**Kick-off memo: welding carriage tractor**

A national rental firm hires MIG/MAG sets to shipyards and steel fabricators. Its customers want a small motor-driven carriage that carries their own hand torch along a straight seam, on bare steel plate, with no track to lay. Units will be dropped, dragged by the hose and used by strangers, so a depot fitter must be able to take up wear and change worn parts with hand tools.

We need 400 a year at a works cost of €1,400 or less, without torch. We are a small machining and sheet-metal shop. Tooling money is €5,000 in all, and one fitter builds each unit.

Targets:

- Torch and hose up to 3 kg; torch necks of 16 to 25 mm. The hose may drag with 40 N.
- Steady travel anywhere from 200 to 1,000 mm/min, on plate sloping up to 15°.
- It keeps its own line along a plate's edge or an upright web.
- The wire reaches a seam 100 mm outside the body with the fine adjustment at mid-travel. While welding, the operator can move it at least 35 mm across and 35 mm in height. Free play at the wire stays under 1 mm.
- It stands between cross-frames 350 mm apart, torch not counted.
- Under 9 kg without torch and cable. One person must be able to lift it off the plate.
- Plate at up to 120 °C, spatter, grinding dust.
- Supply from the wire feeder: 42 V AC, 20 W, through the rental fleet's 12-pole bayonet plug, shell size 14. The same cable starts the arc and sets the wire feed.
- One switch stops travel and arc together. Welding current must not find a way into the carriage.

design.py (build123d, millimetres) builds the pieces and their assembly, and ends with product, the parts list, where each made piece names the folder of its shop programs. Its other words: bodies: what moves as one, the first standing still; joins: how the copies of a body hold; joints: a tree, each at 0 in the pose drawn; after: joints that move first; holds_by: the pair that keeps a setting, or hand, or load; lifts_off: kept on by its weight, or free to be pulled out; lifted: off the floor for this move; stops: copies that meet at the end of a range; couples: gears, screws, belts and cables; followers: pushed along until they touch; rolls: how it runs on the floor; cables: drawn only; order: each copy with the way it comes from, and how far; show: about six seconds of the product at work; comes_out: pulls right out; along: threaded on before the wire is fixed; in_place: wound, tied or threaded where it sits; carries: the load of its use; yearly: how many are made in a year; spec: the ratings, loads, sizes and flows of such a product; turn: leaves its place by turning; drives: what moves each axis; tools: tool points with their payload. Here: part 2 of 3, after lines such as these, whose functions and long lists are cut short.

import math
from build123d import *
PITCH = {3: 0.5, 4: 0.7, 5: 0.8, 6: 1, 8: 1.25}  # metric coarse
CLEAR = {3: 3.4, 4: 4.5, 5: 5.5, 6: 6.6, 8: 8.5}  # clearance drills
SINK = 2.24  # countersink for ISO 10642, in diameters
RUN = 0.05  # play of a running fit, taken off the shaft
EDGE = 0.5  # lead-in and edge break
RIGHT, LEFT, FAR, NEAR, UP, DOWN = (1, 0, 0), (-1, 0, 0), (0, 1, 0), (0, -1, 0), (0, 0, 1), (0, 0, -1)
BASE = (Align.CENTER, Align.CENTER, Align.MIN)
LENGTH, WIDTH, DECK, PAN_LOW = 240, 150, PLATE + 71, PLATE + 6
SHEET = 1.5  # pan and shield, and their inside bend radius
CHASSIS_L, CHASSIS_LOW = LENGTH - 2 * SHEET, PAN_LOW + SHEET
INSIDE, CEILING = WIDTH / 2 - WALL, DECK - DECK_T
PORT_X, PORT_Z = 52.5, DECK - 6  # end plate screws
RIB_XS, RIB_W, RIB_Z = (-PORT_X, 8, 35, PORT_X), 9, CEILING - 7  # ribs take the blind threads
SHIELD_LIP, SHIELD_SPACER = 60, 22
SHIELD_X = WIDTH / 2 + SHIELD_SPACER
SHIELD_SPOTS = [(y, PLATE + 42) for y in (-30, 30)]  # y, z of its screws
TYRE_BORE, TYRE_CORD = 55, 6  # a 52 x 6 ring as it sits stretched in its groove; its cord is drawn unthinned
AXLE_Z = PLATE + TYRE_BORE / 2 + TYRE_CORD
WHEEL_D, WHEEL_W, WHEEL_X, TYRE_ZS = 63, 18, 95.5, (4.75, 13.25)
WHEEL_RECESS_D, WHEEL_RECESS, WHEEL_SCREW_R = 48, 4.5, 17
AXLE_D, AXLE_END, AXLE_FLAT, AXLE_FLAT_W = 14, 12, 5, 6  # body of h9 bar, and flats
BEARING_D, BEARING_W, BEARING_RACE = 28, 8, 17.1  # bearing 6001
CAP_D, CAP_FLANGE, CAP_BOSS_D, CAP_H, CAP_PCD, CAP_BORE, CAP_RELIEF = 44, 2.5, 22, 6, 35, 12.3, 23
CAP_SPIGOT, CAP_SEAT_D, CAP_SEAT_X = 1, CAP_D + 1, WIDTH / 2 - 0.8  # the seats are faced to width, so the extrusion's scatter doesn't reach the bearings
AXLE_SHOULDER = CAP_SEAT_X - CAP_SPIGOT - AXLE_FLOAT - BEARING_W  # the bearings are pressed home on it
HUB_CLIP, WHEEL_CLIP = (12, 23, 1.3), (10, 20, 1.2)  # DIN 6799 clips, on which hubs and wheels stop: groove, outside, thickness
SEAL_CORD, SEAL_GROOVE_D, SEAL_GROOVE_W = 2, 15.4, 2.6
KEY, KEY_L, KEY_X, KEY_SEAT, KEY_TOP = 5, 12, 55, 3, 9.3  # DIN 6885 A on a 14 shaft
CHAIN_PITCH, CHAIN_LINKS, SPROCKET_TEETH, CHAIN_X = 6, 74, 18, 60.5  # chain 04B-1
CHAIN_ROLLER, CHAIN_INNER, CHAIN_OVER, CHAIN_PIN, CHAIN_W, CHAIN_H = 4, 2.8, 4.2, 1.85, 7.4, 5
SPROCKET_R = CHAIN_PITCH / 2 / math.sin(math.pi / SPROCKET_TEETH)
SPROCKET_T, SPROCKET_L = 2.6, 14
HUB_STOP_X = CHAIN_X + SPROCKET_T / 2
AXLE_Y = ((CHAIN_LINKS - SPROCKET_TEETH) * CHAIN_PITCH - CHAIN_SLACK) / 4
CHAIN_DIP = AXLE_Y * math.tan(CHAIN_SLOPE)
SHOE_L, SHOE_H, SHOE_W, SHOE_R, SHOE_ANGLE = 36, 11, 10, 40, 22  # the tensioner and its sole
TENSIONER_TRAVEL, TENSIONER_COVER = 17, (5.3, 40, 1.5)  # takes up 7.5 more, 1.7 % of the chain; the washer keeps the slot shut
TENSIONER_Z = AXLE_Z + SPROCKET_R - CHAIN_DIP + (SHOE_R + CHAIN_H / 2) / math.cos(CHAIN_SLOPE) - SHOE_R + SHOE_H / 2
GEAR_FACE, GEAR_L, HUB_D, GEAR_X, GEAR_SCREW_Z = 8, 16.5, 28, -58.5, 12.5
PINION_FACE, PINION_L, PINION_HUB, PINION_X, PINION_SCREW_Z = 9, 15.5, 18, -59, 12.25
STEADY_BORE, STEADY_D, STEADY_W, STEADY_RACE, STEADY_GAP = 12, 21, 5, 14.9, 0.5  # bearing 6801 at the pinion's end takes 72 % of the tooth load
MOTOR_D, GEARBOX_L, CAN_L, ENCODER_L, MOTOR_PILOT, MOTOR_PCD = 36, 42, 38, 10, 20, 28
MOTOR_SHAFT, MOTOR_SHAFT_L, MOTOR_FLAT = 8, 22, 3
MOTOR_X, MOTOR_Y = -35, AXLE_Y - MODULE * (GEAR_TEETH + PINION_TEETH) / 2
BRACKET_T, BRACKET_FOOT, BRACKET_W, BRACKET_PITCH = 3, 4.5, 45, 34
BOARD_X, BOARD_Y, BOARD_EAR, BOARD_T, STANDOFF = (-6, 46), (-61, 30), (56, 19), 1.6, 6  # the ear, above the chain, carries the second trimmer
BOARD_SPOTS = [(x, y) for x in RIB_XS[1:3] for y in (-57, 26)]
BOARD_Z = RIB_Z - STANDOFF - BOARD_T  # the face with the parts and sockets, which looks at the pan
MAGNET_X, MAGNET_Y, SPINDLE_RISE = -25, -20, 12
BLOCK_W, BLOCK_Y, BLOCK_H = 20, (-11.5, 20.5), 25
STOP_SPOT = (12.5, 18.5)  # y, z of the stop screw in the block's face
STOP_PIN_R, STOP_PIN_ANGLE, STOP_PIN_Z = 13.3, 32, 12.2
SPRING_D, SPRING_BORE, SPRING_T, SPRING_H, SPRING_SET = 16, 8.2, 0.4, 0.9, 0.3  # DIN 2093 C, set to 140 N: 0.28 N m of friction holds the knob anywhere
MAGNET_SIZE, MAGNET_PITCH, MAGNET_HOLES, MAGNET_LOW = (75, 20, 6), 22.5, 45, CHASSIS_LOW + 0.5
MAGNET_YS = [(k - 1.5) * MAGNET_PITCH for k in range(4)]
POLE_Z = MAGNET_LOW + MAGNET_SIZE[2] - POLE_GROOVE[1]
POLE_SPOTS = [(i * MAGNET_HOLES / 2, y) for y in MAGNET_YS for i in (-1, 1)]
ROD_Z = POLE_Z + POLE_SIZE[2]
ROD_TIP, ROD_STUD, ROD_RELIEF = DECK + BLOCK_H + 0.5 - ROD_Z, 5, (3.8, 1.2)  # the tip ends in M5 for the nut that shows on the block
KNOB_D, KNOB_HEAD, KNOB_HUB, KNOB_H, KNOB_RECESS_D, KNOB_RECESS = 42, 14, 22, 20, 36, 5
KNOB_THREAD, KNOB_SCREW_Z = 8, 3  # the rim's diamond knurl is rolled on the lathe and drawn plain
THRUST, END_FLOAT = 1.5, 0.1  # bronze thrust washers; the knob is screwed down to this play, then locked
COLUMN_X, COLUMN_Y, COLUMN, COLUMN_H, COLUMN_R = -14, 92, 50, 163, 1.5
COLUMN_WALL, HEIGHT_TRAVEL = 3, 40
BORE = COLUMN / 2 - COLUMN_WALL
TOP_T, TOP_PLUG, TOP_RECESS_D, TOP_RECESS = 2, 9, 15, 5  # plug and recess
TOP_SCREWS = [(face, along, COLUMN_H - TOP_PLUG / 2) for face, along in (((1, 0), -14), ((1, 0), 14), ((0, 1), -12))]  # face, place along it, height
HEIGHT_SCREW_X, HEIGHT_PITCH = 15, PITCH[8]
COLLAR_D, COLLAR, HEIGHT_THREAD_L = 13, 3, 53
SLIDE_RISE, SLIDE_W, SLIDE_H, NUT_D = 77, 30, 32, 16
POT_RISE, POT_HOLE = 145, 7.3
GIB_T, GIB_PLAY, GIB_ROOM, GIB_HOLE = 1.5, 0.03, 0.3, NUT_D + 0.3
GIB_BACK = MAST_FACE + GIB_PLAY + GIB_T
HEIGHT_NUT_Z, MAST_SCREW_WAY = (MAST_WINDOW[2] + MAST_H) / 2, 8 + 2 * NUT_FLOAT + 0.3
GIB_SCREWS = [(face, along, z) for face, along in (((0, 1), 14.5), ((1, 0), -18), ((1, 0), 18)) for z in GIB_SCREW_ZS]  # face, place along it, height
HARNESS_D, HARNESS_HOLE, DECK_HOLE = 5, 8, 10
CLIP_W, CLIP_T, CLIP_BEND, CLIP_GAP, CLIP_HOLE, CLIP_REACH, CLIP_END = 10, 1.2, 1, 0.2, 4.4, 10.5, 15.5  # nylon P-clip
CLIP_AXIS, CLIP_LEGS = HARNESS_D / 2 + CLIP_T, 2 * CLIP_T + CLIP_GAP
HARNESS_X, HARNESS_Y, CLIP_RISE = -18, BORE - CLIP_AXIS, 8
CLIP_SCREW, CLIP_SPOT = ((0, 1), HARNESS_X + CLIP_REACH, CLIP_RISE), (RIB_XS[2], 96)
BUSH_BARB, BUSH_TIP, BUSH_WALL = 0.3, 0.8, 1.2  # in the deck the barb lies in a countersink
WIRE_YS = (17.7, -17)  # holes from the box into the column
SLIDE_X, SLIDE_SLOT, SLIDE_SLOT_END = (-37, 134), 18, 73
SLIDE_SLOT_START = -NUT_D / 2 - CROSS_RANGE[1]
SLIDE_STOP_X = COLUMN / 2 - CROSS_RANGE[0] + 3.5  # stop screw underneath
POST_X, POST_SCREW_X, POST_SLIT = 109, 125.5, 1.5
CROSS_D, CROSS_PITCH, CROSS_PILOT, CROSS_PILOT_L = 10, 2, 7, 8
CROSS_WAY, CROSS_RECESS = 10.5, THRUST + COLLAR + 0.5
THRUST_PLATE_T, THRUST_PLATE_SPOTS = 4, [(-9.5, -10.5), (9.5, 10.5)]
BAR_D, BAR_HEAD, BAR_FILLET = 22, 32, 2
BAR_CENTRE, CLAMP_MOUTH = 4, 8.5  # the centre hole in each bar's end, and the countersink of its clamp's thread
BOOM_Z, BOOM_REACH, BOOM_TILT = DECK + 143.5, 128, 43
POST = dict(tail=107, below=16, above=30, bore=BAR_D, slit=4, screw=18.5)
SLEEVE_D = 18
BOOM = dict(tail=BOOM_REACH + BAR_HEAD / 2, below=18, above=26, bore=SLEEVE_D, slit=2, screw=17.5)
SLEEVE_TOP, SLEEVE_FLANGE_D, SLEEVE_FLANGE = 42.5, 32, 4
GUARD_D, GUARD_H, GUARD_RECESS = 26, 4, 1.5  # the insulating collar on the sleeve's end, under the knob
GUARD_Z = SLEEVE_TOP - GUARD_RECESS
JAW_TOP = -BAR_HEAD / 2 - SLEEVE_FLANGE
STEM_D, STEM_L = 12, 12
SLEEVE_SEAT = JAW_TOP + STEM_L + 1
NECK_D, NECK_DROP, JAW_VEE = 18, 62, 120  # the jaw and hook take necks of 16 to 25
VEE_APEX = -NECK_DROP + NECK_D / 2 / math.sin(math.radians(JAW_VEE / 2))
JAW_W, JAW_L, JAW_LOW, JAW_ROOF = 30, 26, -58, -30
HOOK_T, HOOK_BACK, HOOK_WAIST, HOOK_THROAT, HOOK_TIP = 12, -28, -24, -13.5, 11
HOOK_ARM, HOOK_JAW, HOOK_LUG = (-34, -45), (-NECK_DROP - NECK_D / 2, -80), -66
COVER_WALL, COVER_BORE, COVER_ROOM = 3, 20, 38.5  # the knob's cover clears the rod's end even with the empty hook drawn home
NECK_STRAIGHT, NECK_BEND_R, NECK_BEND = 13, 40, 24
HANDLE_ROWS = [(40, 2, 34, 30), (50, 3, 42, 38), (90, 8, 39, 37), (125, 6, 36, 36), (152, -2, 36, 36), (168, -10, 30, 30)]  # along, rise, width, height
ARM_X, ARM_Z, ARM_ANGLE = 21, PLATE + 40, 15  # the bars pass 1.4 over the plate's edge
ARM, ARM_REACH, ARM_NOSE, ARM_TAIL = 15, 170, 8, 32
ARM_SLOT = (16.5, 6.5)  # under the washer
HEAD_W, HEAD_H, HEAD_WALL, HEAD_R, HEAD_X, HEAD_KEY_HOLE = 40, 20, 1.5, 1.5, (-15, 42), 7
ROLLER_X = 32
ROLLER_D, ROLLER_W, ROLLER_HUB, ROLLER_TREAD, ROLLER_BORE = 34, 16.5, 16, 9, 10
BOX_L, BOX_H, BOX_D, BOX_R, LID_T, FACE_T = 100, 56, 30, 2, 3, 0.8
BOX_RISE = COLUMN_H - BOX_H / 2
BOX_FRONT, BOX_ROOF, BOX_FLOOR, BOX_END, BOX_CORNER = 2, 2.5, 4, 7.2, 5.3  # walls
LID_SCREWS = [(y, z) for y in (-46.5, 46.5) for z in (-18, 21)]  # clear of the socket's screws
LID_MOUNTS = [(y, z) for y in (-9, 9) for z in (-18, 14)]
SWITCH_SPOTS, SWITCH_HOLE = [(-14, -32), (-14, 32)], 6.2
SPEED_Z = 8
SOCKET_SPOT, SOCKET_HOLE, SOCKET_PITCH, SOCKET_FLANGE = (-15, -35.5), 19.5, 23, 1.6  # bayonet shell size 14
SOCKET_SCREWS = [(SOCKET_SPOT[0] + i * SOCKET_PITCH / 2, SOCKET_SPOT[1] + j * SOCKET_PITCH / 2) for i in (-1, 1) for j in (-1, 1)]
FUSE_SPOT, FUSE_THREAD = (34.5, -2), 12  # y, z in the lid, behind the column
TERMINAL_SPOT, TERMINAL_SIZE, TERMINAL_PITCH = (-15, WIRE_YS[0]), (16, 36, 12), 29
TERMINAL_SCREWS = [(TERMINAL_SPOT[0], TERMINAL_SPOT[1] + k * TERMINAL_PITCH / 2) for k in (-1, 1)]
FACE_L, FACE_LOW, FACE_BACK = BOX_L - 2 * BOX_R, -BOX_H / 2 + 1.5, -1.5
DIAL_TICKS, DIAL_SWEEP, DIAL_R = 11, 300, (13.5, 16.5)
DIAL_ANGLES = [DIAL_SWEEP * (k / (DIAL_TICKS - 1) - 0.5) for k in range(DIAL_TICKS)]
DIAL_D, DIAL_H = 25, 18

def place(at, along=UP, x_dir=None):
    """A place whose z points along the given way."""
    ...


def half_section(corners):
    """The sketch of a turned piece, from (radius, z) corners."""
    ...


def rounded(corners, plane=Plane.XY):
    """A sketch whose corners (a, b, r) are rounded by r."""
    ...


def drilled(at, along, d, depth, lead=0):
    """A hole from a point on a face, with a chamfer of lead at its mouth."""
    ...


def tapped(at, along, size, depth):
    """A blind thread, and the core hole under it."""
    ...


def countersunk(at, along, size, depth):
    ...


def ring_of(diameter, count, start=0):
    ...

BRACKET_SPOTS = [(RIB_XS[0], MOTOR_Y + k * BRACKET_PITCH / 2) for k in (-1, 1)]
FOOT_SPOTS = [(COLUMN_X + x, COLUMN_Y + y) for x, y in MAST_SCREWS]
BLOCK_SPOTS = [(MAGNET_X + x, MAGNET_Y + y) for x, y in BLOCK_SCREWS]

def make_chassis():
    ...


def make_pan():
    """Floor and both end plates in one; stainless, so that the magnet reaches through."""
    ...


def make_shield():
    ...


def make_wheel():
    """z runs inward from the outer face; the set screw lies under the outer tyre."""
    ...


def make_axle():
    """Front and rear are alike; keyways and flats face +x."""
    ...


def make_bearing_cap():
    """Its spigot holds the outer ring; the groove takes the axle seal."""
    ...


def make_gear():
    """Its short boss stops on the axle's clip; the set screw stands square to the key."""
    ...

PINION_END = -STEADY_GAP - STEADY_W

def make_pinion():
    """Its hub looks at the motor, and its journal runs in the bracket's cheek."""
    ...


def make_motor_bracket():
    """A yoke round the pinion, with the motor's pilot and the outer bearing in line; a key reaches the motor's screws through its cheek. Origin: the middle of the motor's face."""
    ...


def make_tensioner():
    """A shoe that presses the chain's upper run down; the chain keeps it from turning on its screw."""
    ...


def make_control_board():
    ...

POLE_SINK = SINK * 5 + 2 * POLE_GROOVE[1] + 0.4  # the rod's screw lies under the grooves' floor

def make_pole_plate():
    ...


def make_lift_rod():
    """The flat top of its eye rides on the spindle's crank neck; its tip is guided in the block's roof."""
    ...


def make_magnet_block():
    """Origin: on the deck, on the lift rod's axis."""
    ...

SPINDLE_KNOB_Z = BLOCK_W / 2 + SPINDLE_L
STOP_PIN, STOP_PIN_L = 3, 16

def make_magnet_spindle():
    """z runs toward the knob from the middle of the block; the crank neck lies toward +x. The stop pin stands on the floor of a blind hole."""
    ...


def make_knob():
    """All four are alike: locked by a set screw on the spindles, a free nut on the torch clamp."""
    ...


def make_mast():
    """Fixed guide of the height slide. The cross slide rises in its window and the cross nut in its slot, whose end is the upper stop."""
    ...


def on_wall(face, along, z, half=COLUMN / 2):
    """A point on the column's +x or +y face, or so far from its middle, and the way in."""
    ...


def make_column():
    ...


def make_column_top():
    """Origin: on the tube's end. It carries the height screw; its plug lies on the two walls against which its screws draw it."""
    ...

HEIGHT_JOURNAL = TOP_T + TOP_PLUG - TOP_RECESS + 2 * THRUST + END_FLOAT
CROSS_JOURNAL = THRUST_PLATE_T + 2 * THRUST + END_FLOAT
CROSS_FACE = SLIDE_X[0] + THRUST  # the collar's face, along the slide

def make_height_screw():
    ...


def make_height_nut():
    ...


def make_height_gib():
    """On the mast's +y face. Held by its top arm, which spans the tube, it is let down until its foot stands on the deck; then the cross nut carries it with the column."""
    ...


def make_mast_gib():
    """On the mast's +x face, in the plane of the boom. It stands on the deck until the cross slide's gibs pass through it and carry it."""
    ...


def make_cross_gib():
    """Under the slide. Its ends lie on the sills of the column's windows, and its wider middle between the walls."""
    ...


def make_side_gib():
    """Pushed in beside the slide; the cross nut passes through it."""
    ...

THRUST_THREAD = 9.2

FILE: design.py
def make_cross_slide():
    start, end = SLIDE_X
    with BuildPart() as slide:
        with BuildSketch(Plane.YZ.offset(start)):
            RectangleRounded(SLIDE_W, SLIDE_H, 1)
        extrude(amount=end - start)
        chamfer(slide.edges().group_by(Axis.X)[0], EDGE)
        with BuildSketch(Plane.XZ):
            with Locations(((SLIDE_SLOT_START + SLIDE_SLOT_END) / 2, 0)):
                SlotOverall(SLIDE_SLOT_END - SLIDE_SLOT_START, SLIDE_SLOT)
        extrude(amount=SLIDE_W, both=True, mode=Mode.SUBTRACT)
        drilled((start, 0, 0), RIGHT, CROSS_WAY, -start)
        drilled((start, 0, 0), RIGHT, TOP_RECESS_D, CROSS_RECESS)
        with Locations(place((start + CROSS_RECESS, 0, 0), RIGHT)):
            Cone(TOP_RECESS_D / 2, 0, 0.3 * TOP_RECESS_D, align=BASE, mode=Mode.SUBTRACT)
        drilled((0, 0, 0), RIGHT, CROSS_PILOT, SLIDE_SLOT_END + CROSS_PILOT_L)
        for y, z in THRUST_PLATE_SPOTS:
            tapped((start, y, z), RIGHT, 4, THRUST_THREAD)
        drilled((SLIDE_STOP_X, 0, -SLIDE_H / 2), UP, 4, SLIDE_H / 2)
        drilled((POST_X, 0, SLIDE_H / 2), DOWN, BAR_D, SLIDE_H, EDGE)
        with Locations((end, 0, 0)):
            Box(2 * (end - POST_X), POST_SLIT, SLIDE_H, mode=Mode.SUBTRACT)
        drilled((POST_SCREW_X, 0, 0), FAR, CLEAR[6], SLIDE_W)
        drilled((POST_SCREW_X, 0, 0), NEAR, 6, SLIDE_W)
    return slide.part


def make_thrust_plate():
    with BuildPart() as plate:
        with BuildSketch():
            RectangleRounded(SLIDE_W, SLIDE_H, 1)
            Circle(8 / 2, mode=Mode.SUBTRACT)
        extrude(amount=THRUST_PLATE_T)
        for x, y in THRUST_PLATE_SPOTS:
            countersunk((x, y, 0), UP, 4, THRUST_PLATE_T)
    return plate.part


# ---- Post, boom and torch holder ----

def clamp_bar(tail, below, above, bore, slit, screw):
    """A round bar along z with a square slit clamp as its head: the bore runs along x, and the lever comes from +y."""
    r = (BAR_D - RUN) / 2
    with BuildPart() as bar:
        with Locations((0, 0, -below)):
            Box(BAR_HEAD, BAR_HEAD, below + above, align=BASE)
        revolve(half_section([(0, BAR_CENTRE * math.sqrt(3) / 2 - tail), (BAR_CENTRE / 2, -tail), (r, -tail, 1), (r, -below), (0, -below)]), Axis.Z)
        fillet(bar.edges().filter_by(GeomType.CIRCLE).group_by(Axis.Z)[-1], BAR_FILLET)
        drilled((BAR_HEAD / 2, 0, 0), LEFT, bore, BAR_HEAD, EDGE)
        Box(BAR_HEAD, slit, above, align=BASE, mode=Mode.SUBTRACT)
        drilled((0, 0, screw), FAR, CLEAR[6], BAR_HEAD)
        drilled((0, -BAR_HEAD / 2, screw), FAR, 6, BAR_HEAD / 2, (CLAMP_MOUTH - 6) / 2)
    return bar.part


def make_post():
    return clamp_bar(**POST)


def make_boom():
    return clamp_bar(**BOOM)


def make_sleeve():
    """Keeps the welding current out of the boom. Origin: on the boom's axis, as for jaw and hook."""
    r = (SLEEVE_D - RUN) / 2
    with BuildPart() as sleeve:
        revolve(half_section([(STEM_D / 2, JAW_TOP, EDGE), (SLEEVE_FLANGE_D / 2, JAW_TOP), (SLEEVE_FLANGE_D / 2, -BAR_HEAD / 2), (r, -BAR_HEAD / 2),
                              (r, SLEEVE_TOP, EDGE), (CLEAR[8] / 2, SLEEVE_TOP), (CLEAR[8] / 2, SLEEVE_SEAT), (STEM_D / 2, SLEEVE_SEAT)]), Axis.Z)
    return sleeve.part


def make_sleeve_collar():
    """Lands on the boom when the holder is let down, and keeps washer and knob, which are live with the neck, away from it."""
    with BuildPart() as collar:
        revolve(half_section([(SLEEVE_D / 2, 0), (GUARD_D / 2, 0, EDGE), (GUARD_D / 2, GUARD_H), (CLEAR[8] / 2, GUARD_H), (CLEAR[8] / 2, GUARD_RECESS), (SLEEVE_D / 2, GUARD_RECESS)]), Axis.Z)
    return collar.part


VEE_HALF = (VEE_APEX - JAW_LOW) * math.tan(math.radians(JAW_VEE / 2))
JAW_PROFILE = [(-JAW_W / 2, JAW_TOP), (-JAW_W / 2, JAW_LOW), (-VEE_HALF, JAW_LOW), (0, VEE_APEX, 6), (VEE_HALF, JAW_LOW), (JAW_W / 2, JAW_LOW), (JAW_W / 2, JAW_TOP)]
JAW_SLOT = HOOK_T + 0.3


def make_jaw():
    with BuildPart() as jaw:
        extrude(rounded(JAW_PROFILE, Plane.XZ), amount=JAW_L / 2, both=True)
        with BuildSketch(Plane.XY.offset(JAW_ROOF)):
            Rectangle(JAW_W, JAW_SLOT)
        extrude(amount=JAW_LOW - JAW_ROOF, mode=Mode.SUBTRACT)
        revolve(half_section([(0, JAW_TOP), (STEM_D / 2 - RUN, JAW_TOP), (STEM_D / 2 - RUN, JAW_TOP + STEM_L, 0.3), (0, JAW_TOP + STEM_L)]), Axis.Z)
        drilled((0, 0, JAW_ROOF), UP, CLEAR[8], -JAW_ROOF)
    return jaw.part


HOOK_PROFILE = [(HOOK_TIP, HOOK_ARM[0], 1), (HOOK_BACK, HOOK_ARM[0], 1), (HOOK_BACK, HOOK_ARM[1], 1), (HOOK_WAIST, HOOK_ARM[1], 2.5), (HOOK_WAIST, HOOK_LUG, 2.5),
                (HOOK_BACK, HOOK_LUG, 1), (HOOK_BACK, HOOK_JAW[1], 1), (HOOK_TIP, HOOK_JAW[1], 1), (HOOK_TIP, HOOK_JAW[0], 1), (HOOK_THROAT, HOOK_JAW[0], 4),
                (HOOK_THROAT, HOOK_ARM[1], 4), (HOOK_TIP, HOOK_ARM[1], 1)]


def make_hook():
    with BuildPart() as hook:
        extrude(rounded(HOOK_PROFILE, Plane.XZ), amount=HOOK_T / 2, both=True)
        drilled((0, 0, HOOK_ARM[0]), DOWN, 8, HOOK_ARM[0] - HOOK_ARM[1])
    return hook.part


def make_knob_cover():
    """Keeps the hand off the clamp's knob and rod end, which are live with the neck. Pressed over the knob's knurl, it stops on the rim; its own knurl is cut and drawn plain."""
    rim, crown, top = KNOB_D / 2 - 0.04, COVER_BORE / 2, COVER_ROOM + COVER_WALL  # a press fit on the rim
    with BuildPart() as cover:
        revolve(half_section([(0, COVER_ROOM), (crown, COVER_ROOM), (crown, KNOB_H), (rim, KNOB_H), (rim, 0, EDGE), (rim + COVER_WALL, 0, EDGE),
                              (rim + COVER_WALL, KNOB_H + COVER_WALL, 1), (crown + COVER_WALL, KNOB_H + COVER_WALL), (crown + COVER_WALL, top, 1), (0, top)]), Axis.Z)
    return cover.part


# ---- Guide arms ----

def make_guide_bar():
    """Origin: on the stud. The screw in its tail sets its length, for crabbing."""
    with BuildPart() as bar:
        with BuildSketch(Plane.YZ.offset(ARM_TAIL)):
            RectangleRounded(ARM, ARM, 1)
        extrude(amount=-ARM_TAIL - ARM_REACH - ARM_NOSE)
        with BuildSketch(Plane.XZ):
            SlotOverall(*ARM_SLOT)
        extrude(amount=ARM, both=True, mode=Mode.SUBTRACT)
        drilled((ARM_TAIL, 0, 0), LEFT, 6, ARM_TAIL)
        drilled((-ARM_REACH, -ARM / 2, 0), FAR, 6, ARM)
    return bar.part


def make_guide_head():
    """Origin: on its screw, whose key passes the hole in the +y wall."""
    with BuildPart() as head:
        with BuildSketch(Plane.YZ.offset(HEAD_X[0])):
            RectangleRounded(HEAD_W, HEAD_H, HEAD_R)
            Rectangle(HEAD_W - 2 * HEAD_WALL, HEAD_H - 2 * HEAD_WALL, mode=Mode.SUBTRACT)
        extrude(amount=HEAD_X[1] - HEAD_X[0])
        drilled((0, 0, 0), NEAR, CLEAR[6], HEAD_W)
        drilled((0, 0, 0), FAR, HEAD_KEY_HOLE, HEAD_W)
        drilled((ROLLER_X, 0, HEAD_H / 2), DOWN, CLEAR[6], HEAD_H)
    return head.part


def make_roller():
    with BuildPart() as roller:
        revolve(half_section([(ROLLER_BORE / 2, 0), (ROLLER_D / 2, 0), (ROLLER_D / 2, ROLLER_TREAD, 1), (ROLLER_HUB / 2, ROLLER_TREAD),
                              (ROLLER_HUB / 2, ROLLER_W, EDGE), (ROLLER_BORE / 2, ROLLER_W, EDGE)]), Axis.Z)
    return roller.part


# ---- Control box ----

BOX_ROOM = (BOX_L - 2 * BOX_END, BOX_H - BOX_ROOF - BOX_FLOOR, BOX_CORNER)
BOX_ROOM_Z = (BOX_FLOOR - BOX_ROOF) / 2
LID_THREAD, SOCKET_THREAD, SOCKET_DEPTH = 6, 4.5, 14


def make_control_box():
    with BuildPart() as box:
        with BuildSketch(Plane.XY.offset(-BOX_H / 2)):
            with Locations((-BOX_D / 2, 0)):
                Rectangle(BOX_D, BOX_L)
        extrude(amount=BOX_H)
        chamfer(box.edges().group_by(Axis.X)[0], BOX_R / 2)
        with BuildSketch(Plane.YZ):
            with Locations((0, BOX_ROOM_Z)):
                RectangleRounded(*BOX_ROOM)
        extrude(amount=BOX_FRONT - BOX_D, mode=Mode.SUBTRACT)
        drilled((-BOX_D, 0, SPEED_Z), RIGHT, POT_HOLE, BOX_FRONT)
        for x, y in SWITCH_SPOTS:
            drilled((x, y, BOX_H / 2), DOWN, SWITCH_HOLE, 2 * BOX_ROOF)
        drilled((*SOCKET_SPOT, -BOX_H / 2), UP, SOCKET_HOLE, SOCKET_DEPTH)
        for x, y in SOCKET_SCREWS:
            tapped((x, y, -BOX_H / 2), UP, 3, SOCKET_THREAD)
        for x, y in TERMINAL_SCREWS:
            countersunk((x, y, -BOX_H / 2), UP, 3, BOX_FLOOR)
        for y, z in LID_SCREWS:
            tapped((0, y, z), LEFT, 3, LID_THREAD)
    return box.part


LID_HOLES = [*[(y, z, CLEAR[3]) for y, z in LID_SCREWS + LID_MOUNTS], *[(y, POT_RISE - BOX_RISE, HARNESS_HOLE) for y in WIRE_YS], (*FUSE_SPOT, FUSE_THREAD + 0.2)]


def make_box_lid():
    with BuildPart() as lid:
        with BuildSketch():
            RectangleRounded(BOX_L, BOX_H, 1)
            for y, z, d in LID_HOLES:
                with Locations((y, z)):
                    Circle(d / 2, mode=Mode.SUBTRACT)
        extrude(amount=LID_T)
    return lid.part


def make_faceplate():
    """Folded over the box's front and top, under the nuts of the controls; the speed scale is engraved."""
    front, top = -BOX_D - FACE_T, BOX_H / 2 + FACE_T
    section = [(front, FACE_LOW), (-BOX_D, FACE_LOW), (-BOX_D, BOX_H / 2, FACE_T), (FACE_BACK, BOX_H / 2), (FACE_BACK, top), (front, top, 2 * FACE_T)]
    with BuildPart() as plate:
        extrude(rounded(section, Plane.XZ), amount=FACE_L / 2, both=True)
        drilled((front, 0, SPEED_Z), RIGHT, POT_HOLE, FACE_T)
        for x, y in SWITCH_SPOTS:
            drilled((x, y, top), DOWN, SWITCH_HOLE, FACE_T)
        with BuildSketch(Plane((front, 0, SPEED_Z), x_dir=UP, z_dir=RIGHT)):
            with Locations(*[Rot(0, 0, a) * Pos(sum(DIAL_R) / 2, 0) for a in DIAL_ANGLES]):
                Rectangle(DIAL_R[1] - DIAL_R[0], 0.3)
        extrude(amount=0.3, mode=Mode.SUBTRACT)
    return plate.part


# ---- Bought parts ----

KEY_SIZES = {3: 2.5, 4: 3, 5: 4, 6: 5, 8: 6}
FLATS = {3: 5.5, 4: 7, 5: 8, 6: 10, 7: 10, 8: 13}


def socket_screw(d, length, head, key, deep):
    """head: (radius, z) corners from the shank up."""
    top = head[-1][1]
    with BuildPart() as screw:
        revolve(half_section([(0, -length), (d / 2, -length, 0.1 * d), *head, (0, top)]), Axis.Z)
        with BuildSketch(Plane.XY.offset(top)):
            RegularPolygon(key / 2, 6, major_radius=False)
        extrude(amount=-deep, mode=Mode.SUBTRACT)
    return screw.part


def make_cap_screw(d, length):
    r = {3: 5.5, 4: 7, 5: 8.5, 6: 10}[d] / 2
    return socket_screw(d, length, [(d / 2, 0), (r, 0), (r, d, 0.08 * d)], KEY_SIZES[d], 0.55 * d)


def make_button_screw(d, length):
    r, h = {3: 5.7, 4: 7.6, 5: 9.5, 6: 10.5, 8: 14}[d] / 2, 0.55 * d
    return socket_screw(d, length, [(d / 2, 0), (r, 0), (r, 0.15 * h), (0.88 * r, 0.48 * h), (0.68 * r, 0.8 * h), (0.45 * r, h)], KEY_SIZES[d] * 0.82, 0.6 * h)


def make_sunk_screw(d, length):
    return socket_screw(d, length, [(d / 2, -(SINK - 1) * d / 2), (SINK * d / 2, 0)], KEY_SIZES[d] * 0.82, 0.45 * d)


def make_set_screw(d, length):
    return socket_screw(d, length, [(d / 2, 0)], d / 2, 0.5 * d)


def make_ring(bore, outside, height):
    with BuildPart() as ring:
        Cylinder(outside / 2, height, align=BASE)
        Hole(bore / 2)
    return ring.part


STUD_L, STUD_HEAD_D, STUD_HEAD, STUD_RIBS = 30, 9.4, 1.3, 6.08  # head and ribs


def make_clinch_stud():
    """M6; its head bears on z = 0, and the ribs under it bite into the sheet."""
    with BuildPart() as stud:
        revolve(half_section([(0, -STUD_HEAD), (STUD_HEAD_D / 2, -STUD_HEAD, 0.3), (STUD_HEAD_D / 2, 0), (STUD_RIBS / 2, 0), (STUD_RIBS / 2, SHEET),
                              (3, SHEET), (3, STUD_L, 0.6), (0, STUD_L)]), Axis.Z)
    return stud.part


def make_rod(d, length):
    with BuildPart() as rod:
        revolve(half_section([(0, -length), (d / 2, -length, 0.1 * d), (d / 2, 0, 0.1 * d), (0, 0)]), Axis.Z)
    return rod.part


def make_nut(d, height, flats=None):
    flats = flats or FLATS[d]
    with BuildPart() as nut:
        with BuildSketch():
            RegularPolygon(flats / 2, 6, major_radius=False)
        extrude(amount=height)
        revolve(half_section([(d / 2, 0), (0.59 * flats, 0, 0.08 * flats), (0.59 * flats, height, 0.08 * flats), (d / 2, height)]), Axis.Z, mode=Mode.INTERSECT)
    return nut.part


def make_wing_nut():
    """DIN 315, M6."""
    with BuildPart() as nut:
        Cone(6, 4.8, 7.8, align=BASE)
        for way in (-1, 1):
            extrude(rounded([(way * 4, 1.5), (way * 15, 7, 5), (way * 15, 15.6, 3.5), (way * 9, 15.6, 2), (way * 4, 7.8)], Plane.XZ), amount=1.2, both=True)
        Hole(6 / 2)
    return nut.part


def make_o_ring(bore, cord):
    with BuildPart() as ring:
        Torus((bore + cord) / 2, cord / 2)
    return ring.part


def make_e_clip(groove, outside, thick):
    """DIN 6799; it is open toward -x."""
    with BuildPart() as clip:
        with BuildSketch():
            Circle(outside / 2)
            Circle(groove / 2, mode=Mode.SUBTRACT)
            Rectangle(outside, 0.85 * groove, align=(Align.MAX, Align.CENTER), mode=Mode.SUBTRACT)
        extrude(amount=thick)
    return clip.part


def make_disc_spring():
    """Unloaded, with its outer edge on z = 0."""
    with BuildPart() as spring:
        revolve(half_section([(SPRING_D / 2, 0), (SPRING_D / 2, SPRING_T), (SPRING_BORE / 2, SPRING_H), (SPRING_BORE / 2, SPRING_H - SPRING_T)]), Axis.Z)
    return spring.part


def make_key():
    with BuildPart() as key:
        with BuildSketch():
            SlotOverall(KEY_L, KEY)
        extrude(amount=KEY)
    return key.part


STANDOFF_M, STANDOFF_STUD, STANDOFF_AF, STANDOFF_DEPTH = 3, 6, 5.5, 4.5


def make_standoff():
    up, down, undercut = BASE, (Align.CENTER, Align.CENTER, Align.MAX), 1.5 * PITCH[STANDOFF_M]
    with BuildPart() as standoff:
        Cylinder(0.59 * STANDOFF_AF, STANDOFF, align=up)
        chamfer(standoff.edges().filter_by(GeomType.CIRCLE), 0.08 * STANDOFF_AF)
        with BuildSketch():
            RegularPolygon(STANDOFF_AF / 2, 6, major_radius=False, rotation=30)
        extrude(amount=STANDOFF, mode=Mode.INTERSECT)
        with Locations((0, 0, STANDOFF)):
            Cylinder(STANDOFF_M / 2, STANDOFF_DEPTH, align=down, mode=Mode.SUBTRACT)
        Cylinder(STANDOFF_M / 2 - 0.65 * PITCH[STANDOFF_M], undercut, align=down)
        with Locations((0, 0, -undercut)):
            Cylinder(STANDOFF_M / 2, STANDOFF_STUD - undercut, align=down)
        chamfer(standoff.edges().group_by(Axis.Z)[0], 0.6 * PITCH[STANDOFF_M])
    return standoff.part


def make_spring_pin():
    wall, slot = 0.6, 0.36
    with BuildPart() as pin:
        with Locations((0, 0, -STOP_PIN_L / 2)):
            Cylinder(STOP_PIN / 2, STOP_PIN_L)
            chamfer(pin.edges().filter_by(GeomType.CIRCLE), wall, wall / 2)
            Cylinder(STOP_PIN / 2 - wall, STOP_PIN_L, mode=Mode.SUBTRACT)
        with Locations((0, -STOP_PIN / 2, -STOP_PIN_L / 2)):
            Box(slot, STOP_PIN, STOP_PIN_L, mode=Mode.SUBTRACT)
    return pin.part


SPROCKET_SCREW_Z = 7.5


def make_sprocket():
    """A gap and the keyway point along +x."""
    tips, seat = SPROCKET_R + 1.6, CHAIN_ROLLER / 2 + 0.05
    with BuildPart() as sprocket:
        with BuildSketch():
            Circle(tips)
            with PolarLocations(SPROCKET_R, SPROCKET_TEETH):
                Circle(seat, mode=Mode.SUBTRACT)
                Polygon((-0.8, -1.85), (2.5, -3.3), (2.5, 3.3), (-0.8, 1.85), align=None, mode=Mode.SUBTRACT)
        extrude(amount=SPROCKET_T / 2, both=True)
        Cylinder(HUB_D / 2, SPROCKET_L - SPROCKET_T / 2, align=BASE)
        Hole(AXLE_D / 2)
        Box(KEY_TOP, KEY, 2 * SPROCKET_L, align=(Align.MIN, Align.CENTER, Align.CENTER), mode=Mode.SUBTRACT)
        drilled((HUB_D / 2, 0, SPROCKET_SCREW_Z), LEFT, 4, HUB_D / 2)
    return sprocket.part


def chain_links():
    """The middle of each link, round two sprockets at x = -AXLE_Y and AXLE_Y; the shoe dips the upper run."""
    run = (CHAIN_LINKS - SPROCKET_TEETH) // 2
    shares = [2 * k / run - 1 for k in range(run)]
    wrap = [Vector(AXLE_Y, 0) + Vector(0, SPROCKET_R).rotate(Axis.Z, -k * 360 / SPROCKET_TEETH) for k in range(SPROCKET_TEETH // 2)]
    upper, lower = [Vector(s * AXLE_Y, SPROCKET_R - CHAIN_DIP * (1 - abs(s))) for s in shares], [Vector(-s * AXLE_Y, -SPROCKET_R) for s in shares]
    pins = upper + wrap + lower + [-pin for pin in wrap]
    return [Location((p + q) / 2, (0, 0, math.degrees(math.atan2(q.Y - p.Y, q.X - p.X)))) for p, q in zip(pins, pins[1:] + pins[:1])]


def chain_link(over, between, pin, pin_l, bore=0):
    with BuildPart() as link:
        with BuildSketch():
            SlotCenterToCenter(CHAIN_PITCH, CHAIN_H)
        extrude(amount=over / 2, both=True)
        Box(3 * CHAIN_PITCH, CHAIN_H, between, mode=Mode.SUBTRACT)
        with Locations((-CHAIN_PITCH / 2, 0), (CHAIN_PITCH / 2, 0)):
            Cylinder(pin / 2, pin_l)
            if bore:
                Hole(bore / 2)
    return link.part.solid()


def make_chain():
    inner = chain_link(CHAIN_OVER, CHAIN_INNER, CHAIN_ROLLER, CHAIN_INNER, CHAIN_PIN + 0.08)
    outer = chain_link(CHAIN_OVER + 1.4, CHAIN_OVER + 0.1, CHAIN_PIN, CHAIN_W)
    return Part(Compound([(inner, outer)[k % 2].moved(at) for k, at in enumerate(chain_links())]).wrapped)


def make_gearbox():
    """The face lies on z = 0 and the shaft points to +z."""
    with BuildPart() as gearbox:
        revolve(half_section([(0, -GEARBOX_L), (MOTOR_D / 2, -GEARBOX_L, 0.4), (MOTOR_D / 2, 0, 0.4), ((MOTOR_PILOT - RUN) / 2, 0), ((MOTOR_PILOT - RUN) / 2, 2, 0.3), (0, 2)]), Axis.Z)
        drilled((0, 0, 2), DOWN, MOTOR_SHAFT + 0.1, 10)
        for x, y in ring_of(MOTOR_PCD, 4, 45):
            drilled((x, y, 0), DOWN, 3, 8)
    return gearbox.part


def make_motor():
    """The can, and the encoder behind it with the outlet for the lead on +y."""
    end = -GEARBOX_L - CAN_L
    with BuildPart() as motor:
        revolve(half_section([(0, end - ENCODER_L), (16, end - ENCODER_L, 1), (16, end), (MOTOR_D / 2 - 0.1, end, 1), (MOTOR_D / 2 - 0.1, -GEARBOX_L), (0, -GEARBOX_L)]), Axis.Z)
        with Locations((0, 19, end - ENCODER_L / 2)):
            Box(8, 12, 6)
    return motor.part


def make_motor_shaft():
    with BuildPart() as shaft:
        revolve(half_section([(0, -8), (MOTOR_SHAFT / 2 - 0.005, -8), (MOTOR_SHAFT / 2 - 0.005, MOTOR_SHAFT_L, 0.4), (0, MOTOR_SHAFT_L)]), Axis.Z)
        with Locations((MOTOR_FLAT + MOTOR_SHAFT / 2, 0, MOTOR_SHAFT_L)):
            Box(MOTOR_SHAFT, MOTOR_SHAFT, 30, mode=Mode.SUBTRACT)
    return shaft.part


def make_magnet():
    with BuildPart() as magnet:
        Box(*MAGNET_SIZE, align=BASE)
        chamfer(magnet.edges(), EDGE)
        for x in (-MAGNET_HOLES / 2, MAGNET_HOLES / 2):
            countersunk((x, 0, 0), UP, 4, MAGNET_SIZE[2])
    return magnet.part


def make_lever(stud):
    """Adjustable clamping lever, M6: it bears on z = 0 and its arm points along +x."""
    with BuildPart() as lever:
        for x, z, wide, high in ((0, 21, 13, 12), (19, 25, 12, 9), (41, 31, 11.5, 7.5), (63, 37, 11, 6.5)):
            with BuildSketch(Plane((x, 0, z), x_dir=FAR, z_dir=RIGHT)):
                RectangleRounded(wide, high, 0.45 * high)
        loft()
        revolve(half_section([(0, -stud), (3, -stud, 0.6), (3, 0), (6.5, 0), (6.5, 5), (8.8, 5), (8, 29, 1.5), (4.5, 29), (4.5, 27), (3.8, 27), (3.8, 29.5, 1), (0, 29.5)]), Axis.Z)
        with BuildSketch(Plane.XY.offset(29.5)):
            RegularPolygon(1.5, 6, major_radius=False)
        extrude(amount=-2, mode=Mode.SUBTRACT)
    return lever.part


def make_switch():
    """Toggle switch with an M6 bush; the panel's back is z = 0."""
    with BuildPart() as switch:
        with Locations((0, 0, -5)):
            Box(13, 12, 10)
        with Locations((0, 0, -12)):
            with GridLocations(4.7, 4.8, 3, 2):
                Box(0.8, 2, 4)
        Cylinder(6 / 2, 9, align=BASE)
        drilled((0, 0, 9), DOWN, 4.4, 4.3)
    return switch.part


def make_switch_lever():
    """Origin: its pivot."""
    with BuildPart() as lever:
        Sphere(2.15)
        Cone(1, 1.7, 17, align=BASE)
        with Locations((0, 0, 17)):
            Sphere(1.75)
    return lever.part


def make_pot():
    """16 mm potentiometer; the panel's back is z = 0 and the lugs point to -y."""
    with BuildPart() as pot:
        revolve(half_section([(0, -8.5), (8.25, -8.5, 0.8), (8.25, 0), (3.5, 0), (3.5, 7, 0.3), (0, 7)]), Axis.Z)
        with Locations((0, -6, -2.6)):
            Box(14, 12, 1.4)
        with Locations((-5, -10, -3.5), (0, -10, -3.5), (5, -10, -3.5)):
            Box(2.2, 8, 0.5)
        drilled((0, 0, 7), DOWN, 6.1, 8.5)
    return pot.part


def make_pot_shaft():
    with BuildPart() as shaft:
        revolve(half_section([(0, -1.5), (3, -1.5), (3, 17, EDGE), (0, 17)]), Axis.Z)
        with Locations((4.5, 0, 17)):
            Box(6, 6, 16, mode=Mode.SUBTRACT)
    return shaft.part


def make_dial_knob():
    """Fluted push-on knob for a 6 mm D shaft; its index points along +x."""
    with BuildPart() as knob:
        revolve(half_section([(0, 0), (DIAL_D / 2, 0), (DIAL_D / 2 - 0.5, DIAL_H, 1.2), (0, DIAL_H)]), Axis.Z)
        with PolarLocations(DIAL_D / 2 + 5, 10, 18):
            Cylinder(6, DIAL_H, align=BASE, mode=Mode.SUBTRACT)
        drilled((0, 0, 0), UP, 14, 4)
        with BuildSketch():
            Circle(3)
            with Locations((4.5, 0)):
                Rectangle(6, 6, mode=Mode.SUBTRACT)
        extrude(amount=14, mode=Mode.SUBTRACT)
        drilled((0, 0, 0), UP, 6, 6)
        with Locations((6.5, 0, DIAL_H)):
            Box(9, 1.2, 1, mode=Mode.SUBTRACT)
    return knob.part


def make_terminal_block():
    """Two rows of six spring clamps, on two M3 inserts."""
    with BuildPart() as block:
        Box(*TERMINAL_SIZE, align=BASE)
        with Locations((0, 0, TERMINAL_SIZE[2])):
            with GridLocations(7, 3.8, 2, 6):
                Box(2.6, 2.6, 8, mode=Mode.SUBTRACT)
        for k in (-1, 1):
            drilled((0, k * TERMINAL_PITCH / 2, 0), UP, 3, 7)
    return block.part


def make_cable_bush(hole, grip):
    """Its flange bears on z = 0, and its barb opens behind a wall as thick as grip."""
    r, bore, end = hole / 2, hole / 2 - BUSH_WALL, -grip - BUSH_TIP
    with BuildPart() as bush:
        revolve(half_section([(bore, end, 0.3), (r - BUSH_BARB, end), (r + BUSH_BARB, -grip - BUSH_BARB), (r, -grip), (r, 0), (r + 0.9, 0), (r + 0.9, 1.2, 0.4), (bore, 1.2, 0.5)]), Axis.Z)
    return bush.part


def make_harness_clip():
    """Closed; its lower leg lies on z = 0, the cable runs along y over the origin, and the screw stands toward +x."""
    loop, bend, upper = (HARNESS_D + CLIP_T) / 2, CLIP_BEND + CLIP_T / 2, CLIP_LEGS - CLIP_T / 2
    fall = math.degrees(math.asin((CLIP_AXIS - upper - bend) / (loop + bend)))
    knee = (loop + bend) * math.cos(math.radians(fall))
    with BuildPart() as clip:
        with BuildLine(Plane.XZ) as path:
            Line((CLIP_END, CLIP_T / 2), (0, CLIP_T / 2))
            CenterArc((0, CLIP_AXIS), loop, -90, -270 - fall)
            CenterArc((knee, upper + bend), bend, 180 - fall, 90 + fall)
            Line((knee, upper), (CLIP_END, upper))
        with BuildSketch(Plane((CLIP_END, 0, CLIP_T / 2), x_dir=FAR, z_dir=LEFT)):
            Rectangle(CLIP_W, CLIP_T)
        sweep(path=path.line)
        drilled((CLIP_REACH, 0, 0), UP, CLIP_HOLE, CLIP_LEGS)
        fillet(clip.edges().filter_by(Axis.Z).group_by(Axis.X)[-1], 0.4 * CLIP_W)
    return clip.part


FUSE_THREAD_L, FUSE_L = 9, 25


def make_fuse_holder():
    """For a 5 x 20 fuse; its flange bears on z = 0, and its cap, which a coin opens, points to +z."""
    with BuildPart() as holder:
        revolve(half_section([(0, 4 - FUSE_L), (5, 4 - FUSE_L, EDGE), (5, -FUSE_THREAD_L), (FUSE_THREAD / 2, -FUSE_THREAD_L, EDGE), (FUSE_THREAD / 2, 0), (7.5, 0), (7.5, 2.5, EDGE),
                              (5.5, 2.5), (5.5, 9, EDGE), (0, 9)]), Axis.Z)
        with Locations((0, 0, -FUSE_L)):
            with GridLocations(6, 0, 2, 1):
                Box(0.5, 2.8, 4, align=BASE)
        with Locations((0, 0, 9)):
            Box(FUSE_THREAD, 1.5, 3, mode=Mode.SUBTRACT)
    return holder.part


def make_socket():
    """12-pole bayonet socket; its flange bears on z = 0 and its shell points to +z."""
    with BuildPart() as socket:
        with BuildSketch():
            RectangleRounded(28.6, 28.6, 2.8)
            with GridLocations(SOCKET_PITCH, SOCKET_PITCH, 2, 2):
                Circle(3.2 / 2, mode=Mode.SUBTRACT)
        extrude(amount=SOCKET_FLANGE)
        revolve(half_section([(0, -10), (9.5, -10, EDGE), (9.5, 0), (11, 0), (11, 14, EDGE), (0, 14)]), Axis.Z)
    return socket.part


PLUG_END = 70

def make_plug():
    """In the socket's coordinates: coupling ring, knurled back shell and cable clamp."""
    with BuildPart() as plug:
        revolve(half_section([(0, 14), (11, 14), (11, 4.5), (14, 4.5, 0.8), (14, 12), (14.5, 12), (14.5, 21, 0.8), (11.5, 21), (11.5, 25), (12.5, 25, EDGE), (12.5, 39),
                              (12, 39), (12, 49), (12.5, 49), (12.5, 53), (11.5, 53), (11.5, 57, EDGE), (9, 57), (9, PLUG_END, 1), (0, PLUG_END)]), Axis.Z)
        with BuildSketch(Plane.XY.offset(27)):
            with PolarLocations(12.5, 30):
                Rectangle(0.9, 0.9, rotation=45)
        extrude(amount=12, mode=Mode.SUBTRACT)
        with BuildSketch(Plane.XY.offset(60)):
            RectangleRounded(24, 11, 2)
        extrude(amount=9)
        with Locations(*[Location((x, 0, 64.5), (90, 0, 0)) for x in (-9, 9)]):
            Cylinder(2.6, 15)
    return plug.part


# The torch's origin is on the neck's axis in the jaw; its handle points along +y. NOZZLE lies at the end of the neck's bend.
NOZZLE = Pos(0, -NECK_STRAIGHT, -NECK_BEND_R) * Rot(NECK_BEND, 0, 0) * Pos(0, 0, NECK_BEND_R) * Rot(90, 0, 0)
WIRE_END = 148


def make_torch_neck():
    with BuildPart() as neck:
        with BuildLine():
            Line((0, HANDLE_ROWS[0][0], 0), (0, -NECK_STRAIGHT, 0))
            TangentArc((0, -NECK_STRAIGHT, 0), NOZZLE.position, tangent=NEAR)
        with BuildSketch(Plane.XZ.offset(-HANDLE_ROWS[0][0])):
            Circle(NECK_D / 2)
        sweep()
        with Locations(NOZZLE):
            Cylinder(NECK_D / 2, 80, align=BASE)
            Cylinder(4, 130, align=BASE)  # contact tip
            Cylinder(0.6, WIRE_END, align=BASE)
    return neck.part


def make_torch_insulator():
    with BuildPart() as insulator:
        revolve(half_section([(NECK_D / 2, 46), (11.5, 46), (15.5, 61), (15.5, 68, 1), (NECK_D / 2, 68)]), Axis.Z)
    return insulator.part


def make_torch_nozzle():
    with BuildPart() as nozzle:
        revolve(half_section([(NECK_D / 2, 68), (14, 68), (14, 115), (11.5, 134, EDGE), (9.5, 134), (11, 112), (11, 80), (NECK_D / 2, 80)]), Axis.Z)
    return nozzle.part


def make_torch_handle():
    with BuildPart() as handle:
        for y, z, wide, high in HANDLE_ROWS:
            with BuildSketch(Plane((0, y, z), x_dir=RIGHT, z_dir=FAR)):
                RectangleRounded(wide, high, 0.42 * min(wide, high))
        loft()
        extrude(rounded([(58, -10), (58, -25, 4), (100, -20, 4), (108, -6)], Plane.YZ), amount=7, both=True)  # trigger
    return handle.part


# ---- Places ----

SIDES = (-1, 1)
AXLES = [place((0, y, AXLE_Z), RIGHT, DOWN) for y in (-AXLE_Y, AXLE_Y)]
CORNERS = [(side, y) for y in (-AXLE_Y, AXLE_Y) for side in SIDES]
WHEELS = [place((side * WHEEL_X, y, AXLE_Z), (-side, 0, 0), DOWN) for side, y in CORNERS]
CAPS = [place((side * CAP_SEAT_X, y, AXLE_Z), (side, 0, 0), UP) for side, y in CORNERS]
SPROCKETS = [place((CHAIN_X, y, AXLE_Z), LEFT, DOWN) for y in (-AXLE_Y, AXLE_Y)]
CHAIN = place((CHAIN_X, 0, AXLE_Z), RIGHT, FAR)
MOTOR = place((MOTOR_X, MOTOR_Y, AXLE_Z), LEFT, DOWN)
GEAR = place((GEAR_X, AXLE_Y, AXLE_Z), RIGHT, DOWN)
PINION = place((PINION_X, MOTOR_Y, AXLE_Z), RIGHT, DOWN)
HUB_STOPS = [place((side * HUB_STOP_X, y, AXLE_Z), (side, 0, 0), DOWN) for side, y in ((1, -AXLE_Y), (1, AXLE_Y), (-1, AXLE_Y))]
SPINDLE = place((MAGNET_X, MAGNET_Y, DECK + SPINDLE_RISE), LEFT, DOWN)
SPINDLE_STACK = SPINDLE * place((0, 0, -BLOCK_W / 2), DOWN)  # washer, disc spring, nut and lock nut
MAGNETS = [Pos(MAGNET_X, MAGNET_Y + y, MAGNET_LOW) for y in MAGNET_YS]
FOOT = Pos(COLUMN_X, COLUMN_Y, DECK)
CLIPS = [FOOT * place((HARNESS_X, BORE, CLIP_RISE), NEAR, RIGHT), place((CLIP_SPOT[0] - CLIP_REACH, CLIP_SPOT[1], RIB_Z), DOWN, RIGHT)]
SLIDE = FOOT * Pos(0, 0, SLIDE_RISE)
HEIGHT_SCREW = FOOT * Pos(HEIGHT_SCREW_X, 0, COLUMN_H - TOP_PLUG + TOP_RECESS - THRUST)
CROSS_SCREW = SLIDE * place((CROSS_FACE, 0, 0), LEFT, DOWN)
POST_AT = Pos(COLUMN_X + POST_X, COLUMN_Y, BOOM_Z)
HOLDER = POST_AT * Pos(BOOM_REACH, 0, 0) * Rot(BOOM_TILT, 0, 0)
TORCH = HOLDER * Pos(0, 0, -NECK_DROP)
KNOBS = [HEIGHT_SCREW * Pos(0, 0, HEIGHT_JOURNAL) * Rot(0, 0, 60), CROSS_SCREW * Pos(0, 0, CROSS_JOURNAL), SPINDLE * Pos(0, 0, SPINDLE_KNOB_Z) * Rot(0, 0, -90),
         HOLDER * Pos(0, 0, GUARD_Z + GUARD_H + 1.6) * Rot(0, 0, 90)]
BOX = FOOT * Pos(-COLUMN / 2 - LID_T, 0, BOX_RISE)
SWITCHES = [BOX * Pos(x, y, BOX_H / 2 - BOX_ROOF) * Rot(0, 0, 90) for x, y in SWITCH_SPOTS]
SWITCH_PIVOT = Pos(0, 0, 6.9)
POTS = [BOX * place((BOX_FRONT - BOX_D, 0, SPEED_Z), LEFT, NEAR), FOOT * place((0, -BORE, POT_RISE), NEAR, DOWN)]
POT_PANELS, POT_TURNS = (BOX_FRONT + FACE_T, COLUMN_WALL), (90, -140)
SOCKET = BOX * place((*SOCKET_SPOT, -BOX_H / 2), DOWN, RIGHT)
TERMINAL = BOX * Pos(*TERMINAL_SPOT, BOX_FLOOR - BOX_H / 2)
FUSE = BOX * place((LID_T, *FUSE_SPOT), RIGHT, UP)
CABLE_BUSHES = [BOX * place((0, y, POT_RISE - BOX_RISE), LEFT) for y in WIRE_YS]
ARMS = [Pos(ARM_X, side * (LENGTH + ARM) / 2, ARM_Z) * Rot(0, -ARM_ANGLE, 0) for side in SIDES]
HEADS = [arm * Pos(-ARM_REACH, -side * (ARM + HEAD_W) / 2, 0) * Rot(0, ARM_ANGLE, 0) for arm, side in zip(ARMS, SIDES)]
STUDS = [place((ARM_X, side * CHASSIS_L / 2, ARM_Z), (0, side, 0), RIGHT) for side in SIDES]
ROLLER_ROOM = HEAD_H - 2 * HEAD_WALL


def out_of_wall(screw, half=COLUMN / 2):
    """The place of a screw or nut on the column, so far from its middle."""
    return FOOT * place(on_wall(*screw, half)[0], (*screw[0], 0))


if __name__ == "__main__":
    m3x8, m4x6, m4x12, m6x16, m6x20, m6x25 = (make_cap_screw(*size) for size in ((3, 8), (4, 6), (4, 12), (6, 16), (6, 20), (6, 25)))
    dome_m3x5, dome_m3x6, dome_m3x8, dome_m4x10, dome_m5x30, dome_m6x30 = (make_button_screw(*size) for size in ((3, 5), (3, 6), (3, 8), (4, 10), (5, 30), (6, 30)))
    sunk_m3x10, sunk_m4x10, sunk_m4x12, cable_bush = make_sunk_screw(3, 10), make_sunk_screw(4, 10), make_sunk_screw(4, 12), make_cable_bush(HARNESS_HOLE, LID_T + COLUMN_WALL)
    set_m4, set_m5, gib_screw, side_screw = make_set_screw(4, 5), make_set_screw(5, 10), make_set_screw(3, 6), make_set_screw(3, 12)
    axle, wheel, cap, knob, side_gib = make_axle(), make_wheel(), make_bearing_cap(), make_knob(), make_side_gib()
    hub_clip, wheel_clip, harness_clip = make_e_clip(*HUB_CLIP), make_e_clip(*WHEEL_CLIP), make_harness_clip()
    bar, head, roller, lever, magnet = make_guide_bar(), make_guide_head(), make_roller(), make_lever(30), make_magnet()
    tyre, seal, key, sprocket, standoff = make_o_ring(TYRE_BORE, TYRE_CORD), make_o_ring(AXLE_END, SEAL_CORD), make_key(), make_sprocket(), make_standoff()
    inner_ring, outer_ring = make_ring(AXLE_END, BEARING_RACE, BEARING_W), make_ring(BEARING_RACE + 0.1, BEARING_D, BEARING_W)
    thrust_washer, m4_washer, m8_washer, arm_washer = make_ring(8.2, COLLAR_D, THRUST), make_ring(4.3, 9, 0.8), make_ring(8.4, 16, 1.6), make_ring(6.4, 18, 1.6)
    spacer, bush = make_ring(5.3, 10, SHIELD_SPACER), make_ring(6.2, ROLLER_BORE - RUN, ROLLER_ROOM)
    switch, switch_lever, switch_nut = make_switch(), make_switch_lever(), make_nut(6, 2, 8)
    pot, pot_shaft, pot_nut, dial = make_pot(), make_pot_shaft(), make_nut(7, 2), make_dial_knob()
    stud, wing_nut, gib_nut, roller_nut, thin_m8 = make_clinch_stud(), make_wing_nut(), make_nut(3, 2.4), make_nut(6, 5.2), make_nut(8, 4)
    radial = lambda r, z: place((r, 0, z), RIGHT)
    assembly = Compound(children=[
        Location() * make_chassis(),  # Chassis-1
        Location() * make_pan(),  # Pan-1
        *[place((x, side * LENGTH / 2, PORT_Z), (0, side, 0)) * dome_m4x10 for side in SIDES for x in (-PORT_X, PORT_X)],  # Pan screw
        *[at * stud for at in STUDS],  # Arm stud
        Location() * make_shield(),  # Shield-1
        *[place((WIDTH / 2, y, z), RIGHT) * spacer for y, z in SHIELD_SPOTS],  # Shield spacer
        *[place((SHIELD_X + SHEET, y, z), RIGHT) * dome_m5x30 for y, z in SHIELD_SPOTS],  # Shield screw
        *[at * axle for at in AXLES],  # Axle
        *[at * Pos(0, 0, AXLE_SHOULDER - CAP_SEAT_X) * inner_ring for at in CAPS],  # Bearing inner ring
        *[at * Pos(0, 0, AXLE_SHOULDER - CAP_SEAT_X) * outer_ring for at in CAPS],  # Bearing outer ring
        *[at * cap for at in CAPS],  # Bearing cap
        *[at * Pos(0, 0, CAP_H / 2) * seal for at in CAPS],  # Axle seal
        *[at * Pos(x, y, CAP_FLANGE) * m3x8 for at in CAPS for x, y in ring_of(CAP_PCD, 3)],  # Cap screw
        *[at * Pos(0, 0, WHEEL_W - WHEEL_RECESS) * wheel_clip for at in WHEELS],  # Wheel clip
        *[at * wheel for at in WHEELS],  # Wheel
        *[at * radial(AXLE_FLAT + 10, TYRE_ZS[0]) * set_m5 for at in WHEELS],  # Wheel screw
        *[at * Pos(0, 0, z) * tyre for at in WHEELS for z in TYRE_ZS],  # Tyre
        *[at * place((AXLE_D / 2 - KEY_SEAT, 0, z), RIGHT, UP) * key for at, z in ((AXLES[0], KEY_X), (AXLES[1], KEY_X), (AXLES[1], -KEY_X))],  # Key
        *[at * sprocket for at in SPROCKETS],  # Sprocket
        GEAR * make_gear(),  # Gear-1
        *[at * hub_clip for at in HUB_STOPS],  # Hub clip
        PINION * make_pinion(),  # Pinion-1
        PINION * Pos(0, 0, PINION_END) * make_ring(STEADY_BORE, STEADY_RACE, STEADY_W),  # Steady inner ring-1
        PINION * Pos(0, 0, PINION_END) * make_ring(STEADY_RACE + 0.1, STEADY_D, STEADY_W),  # Steady outer ring-1
        *[at * radial(AXLE_D / 2 - KEY_SEAT + KEY + 5, SPROCKET_SCREW_Z) * set_m4 for at in SPROCKETS],  # Hub screw
        GEAR * Rot(0, 0, 90) * radial(AXLE_D / 2 + 5, GEAR_SCREW_Z) * set_m4,  # Hub screw-3
        PINION * radial(MOTOR_FLAT + 5, PINION_SCREW_Z) * set_m4,  # Hub screw-4
        CHAIN * make_chain(),  # Chain-1
        place((INSIDE - SHOE_W, 0, TENSIONER_Z), RIGHT, FAR) * make_tensioner(),  # Tensioner-1
        place((WIDTH / 2, 0, TENSIONER_Z), RIGHT) * make_ring(*TENSIONER_COVER),  # Tensioner washer-1
        place((WIDTH / 2 + TENSIONER_COVER[2], 0, TENSIONER_Z), RIGHT) * make_button_screw(5, 20),  # Tensioner screw-1
        MOTOR * make_gearbox(),  # Gearbox-1
        MOTOR * make_motor(),  # Motor-1
        MOTOR * make_motor_shaft(),  # Motor shaft-1
        Pos(MOTOR_X, MOTOR_Y, AXLE_Z) * make_motor_bracket(),  # Motor bracket-1
        *[MOTOR * Pos(x, y, BRACKET_T) * dome_m3x8 for x, y in ring_of(MOTOR_PCD, 4, 45)],  # Motor screw
        *[place((x, y, RIB_Z - BRACKET_FOOT), DOWN) * sunk_m4x10 for x, y in BRACKET_SPOTS],  # Bracket screw
        *[place((x, y, RIB_Z), DOWN) * standoff for x, y in BOARD_SPOTS],  # Standoff
        place((0, 0, BOARD_Z + BOARD_T), DOWN, RIGHT) * make_control_board(),  # Control board-1
        *[place((x, y, BOARD_Z), DOWN) * dome_m3x5 for x, y in BOARD_SPOTS],  # Board screw
        Pos(MAGNET_X, MAGNET_Y, DECK) * make_magnet_block(),  # Magnet block-1
        *[place((x, y, CEILING), DOWN) * m4x12 for x, y in BLOCK_SPOTS],  # Block screw
        place((MAGNET_X - BLOCK_W / 2, MAGNET_Y + STOP_SPOT[0], DECK + STOP_SPOT[1]), LEFT) * m4x6,  # Stop screw-1
        SPINDLE * make_magnet_spindle(),  # Magnet spindle-1
        SPINDLE * Rot(0, 0, STOP_PIN_ANGLE) * radial(STOP_PIN_R, STOP_PIN_Z) * make_spring_pin(),  # Stop pin-1
        SPINDLE_STACK * m8_washer,  # Spindle washer-1
        SPINDLE_STACK * Pos(0, 0, 1.6) * make_disc_spring(),  # Disc spring-1
        *[at * thin_m8 for at in (SPINDLE_STACK * Pos(0, 0, 1.6 + SPRING_H - SPRING_SET), KNOBS[2] * Pos(0, 0, KNOB_H - KNOB_RECESS))],  # Spindle nut
        SPINDLE_STACK * Pos(0, 0, 1.6 + SPRING_H - SPRING_SET + 4) * make_nut(8, 6.8),  # Lock nut-1
        Pos(MAGNET_X, MAGNET_Y, ROD_Z) * make_lift_rod(),  # Lift rod-1
        Pos(MAGNET_X, MAGNET_Y, POLE_Z) * make_pole_plate(),  # Pole plate-1
        Pos(MAGNET_X, MAGNET_Y, ROD_Z + ROD_TIP) * make_nut(5, 4.7),  # Rod nut-1
        place((MAGNET_X, MAGNET_Y, POLE_Z + (POLE_SINK - SINK * 5) / 2), DOWN) * make_sunk_screw(5, 16),  # Rod screw-1
        *[at * magnet for at in MAGNETS[::2]],  # Magnet
        *[at * magnet for at in MAGNETS[1::2]],  # South magnet
        *[place((MAGNET_X + x, MAGNET_Y + y, MAGNET_LOW), DOWN) * sunk_m4x10 for x, y in POLE_SPOTS],  # Magnet screw
        *[at * knob for at in KNOBS],  # Knob
        *[at * radial(KNOB_THREAD / 2 + 5, KNOB_SCREW_Z) * set_m4 for at in KNOBS[:3]],  # Knob screw
        FOOT * make_mast(),  # Mast-1
        *[place((x, y, CEILING), DOWN) * m6x16 for x, y in FOOT_SPOTS],  # Mast screw
        FOOT * Pos(HEIGHT_SCREW_X, 0, HEIGHT_NUT_Z - RUN / 2) * make_height_nut(),  # Height nut-1
        FOOT * make_column(),  # Column-1
        FOOT * Pos(0, 0, COLUMN_H) * make_column_top(),  # Column top-1
        *[out_of_wall(screw) * dome_m4x10 for screw in TOP_SCREWS],  # Top screw
        HEIGHT_SCREW * make_height_screw(),  # Height screw-1
        *[at * Pos(0, 0, z) * thrust_washer for at, journal in ((HEIGHT_SCREW, HEIGHT_JOURNAL), (CROSS_SCREW, CROSS_JOURNAL)) for z in (0, journal - THRUST)],  # Thrust washer
        FOOT * place((0, GIB_BACK, 0), NEAR, RIGHT) * make_height_gib(),  # Height gib-1
        FOOT * place((GIB_BACK - GIB_T, 0, 0), RIGHT, FAR) * make_mast_gib(),  # Mast gib-1
        *[out_of_wall(screw, GIB_BACK + 6) * gib_screw for screw in GIB_SCREWS],  # Gib screw
        SLIDE * place((0, 0, -SLIDE_H / 2), DOWN, RIGHT) * make_cross_gib(),  # Cross gib-1
        *[SLIDE * place((0, y, 0), NEAR, RIGHT) * side_gib for y in (-SLIDE_W / 2, SLIDE_W / 2 + GIB_PLAY + GIB_T)],  # Side gib
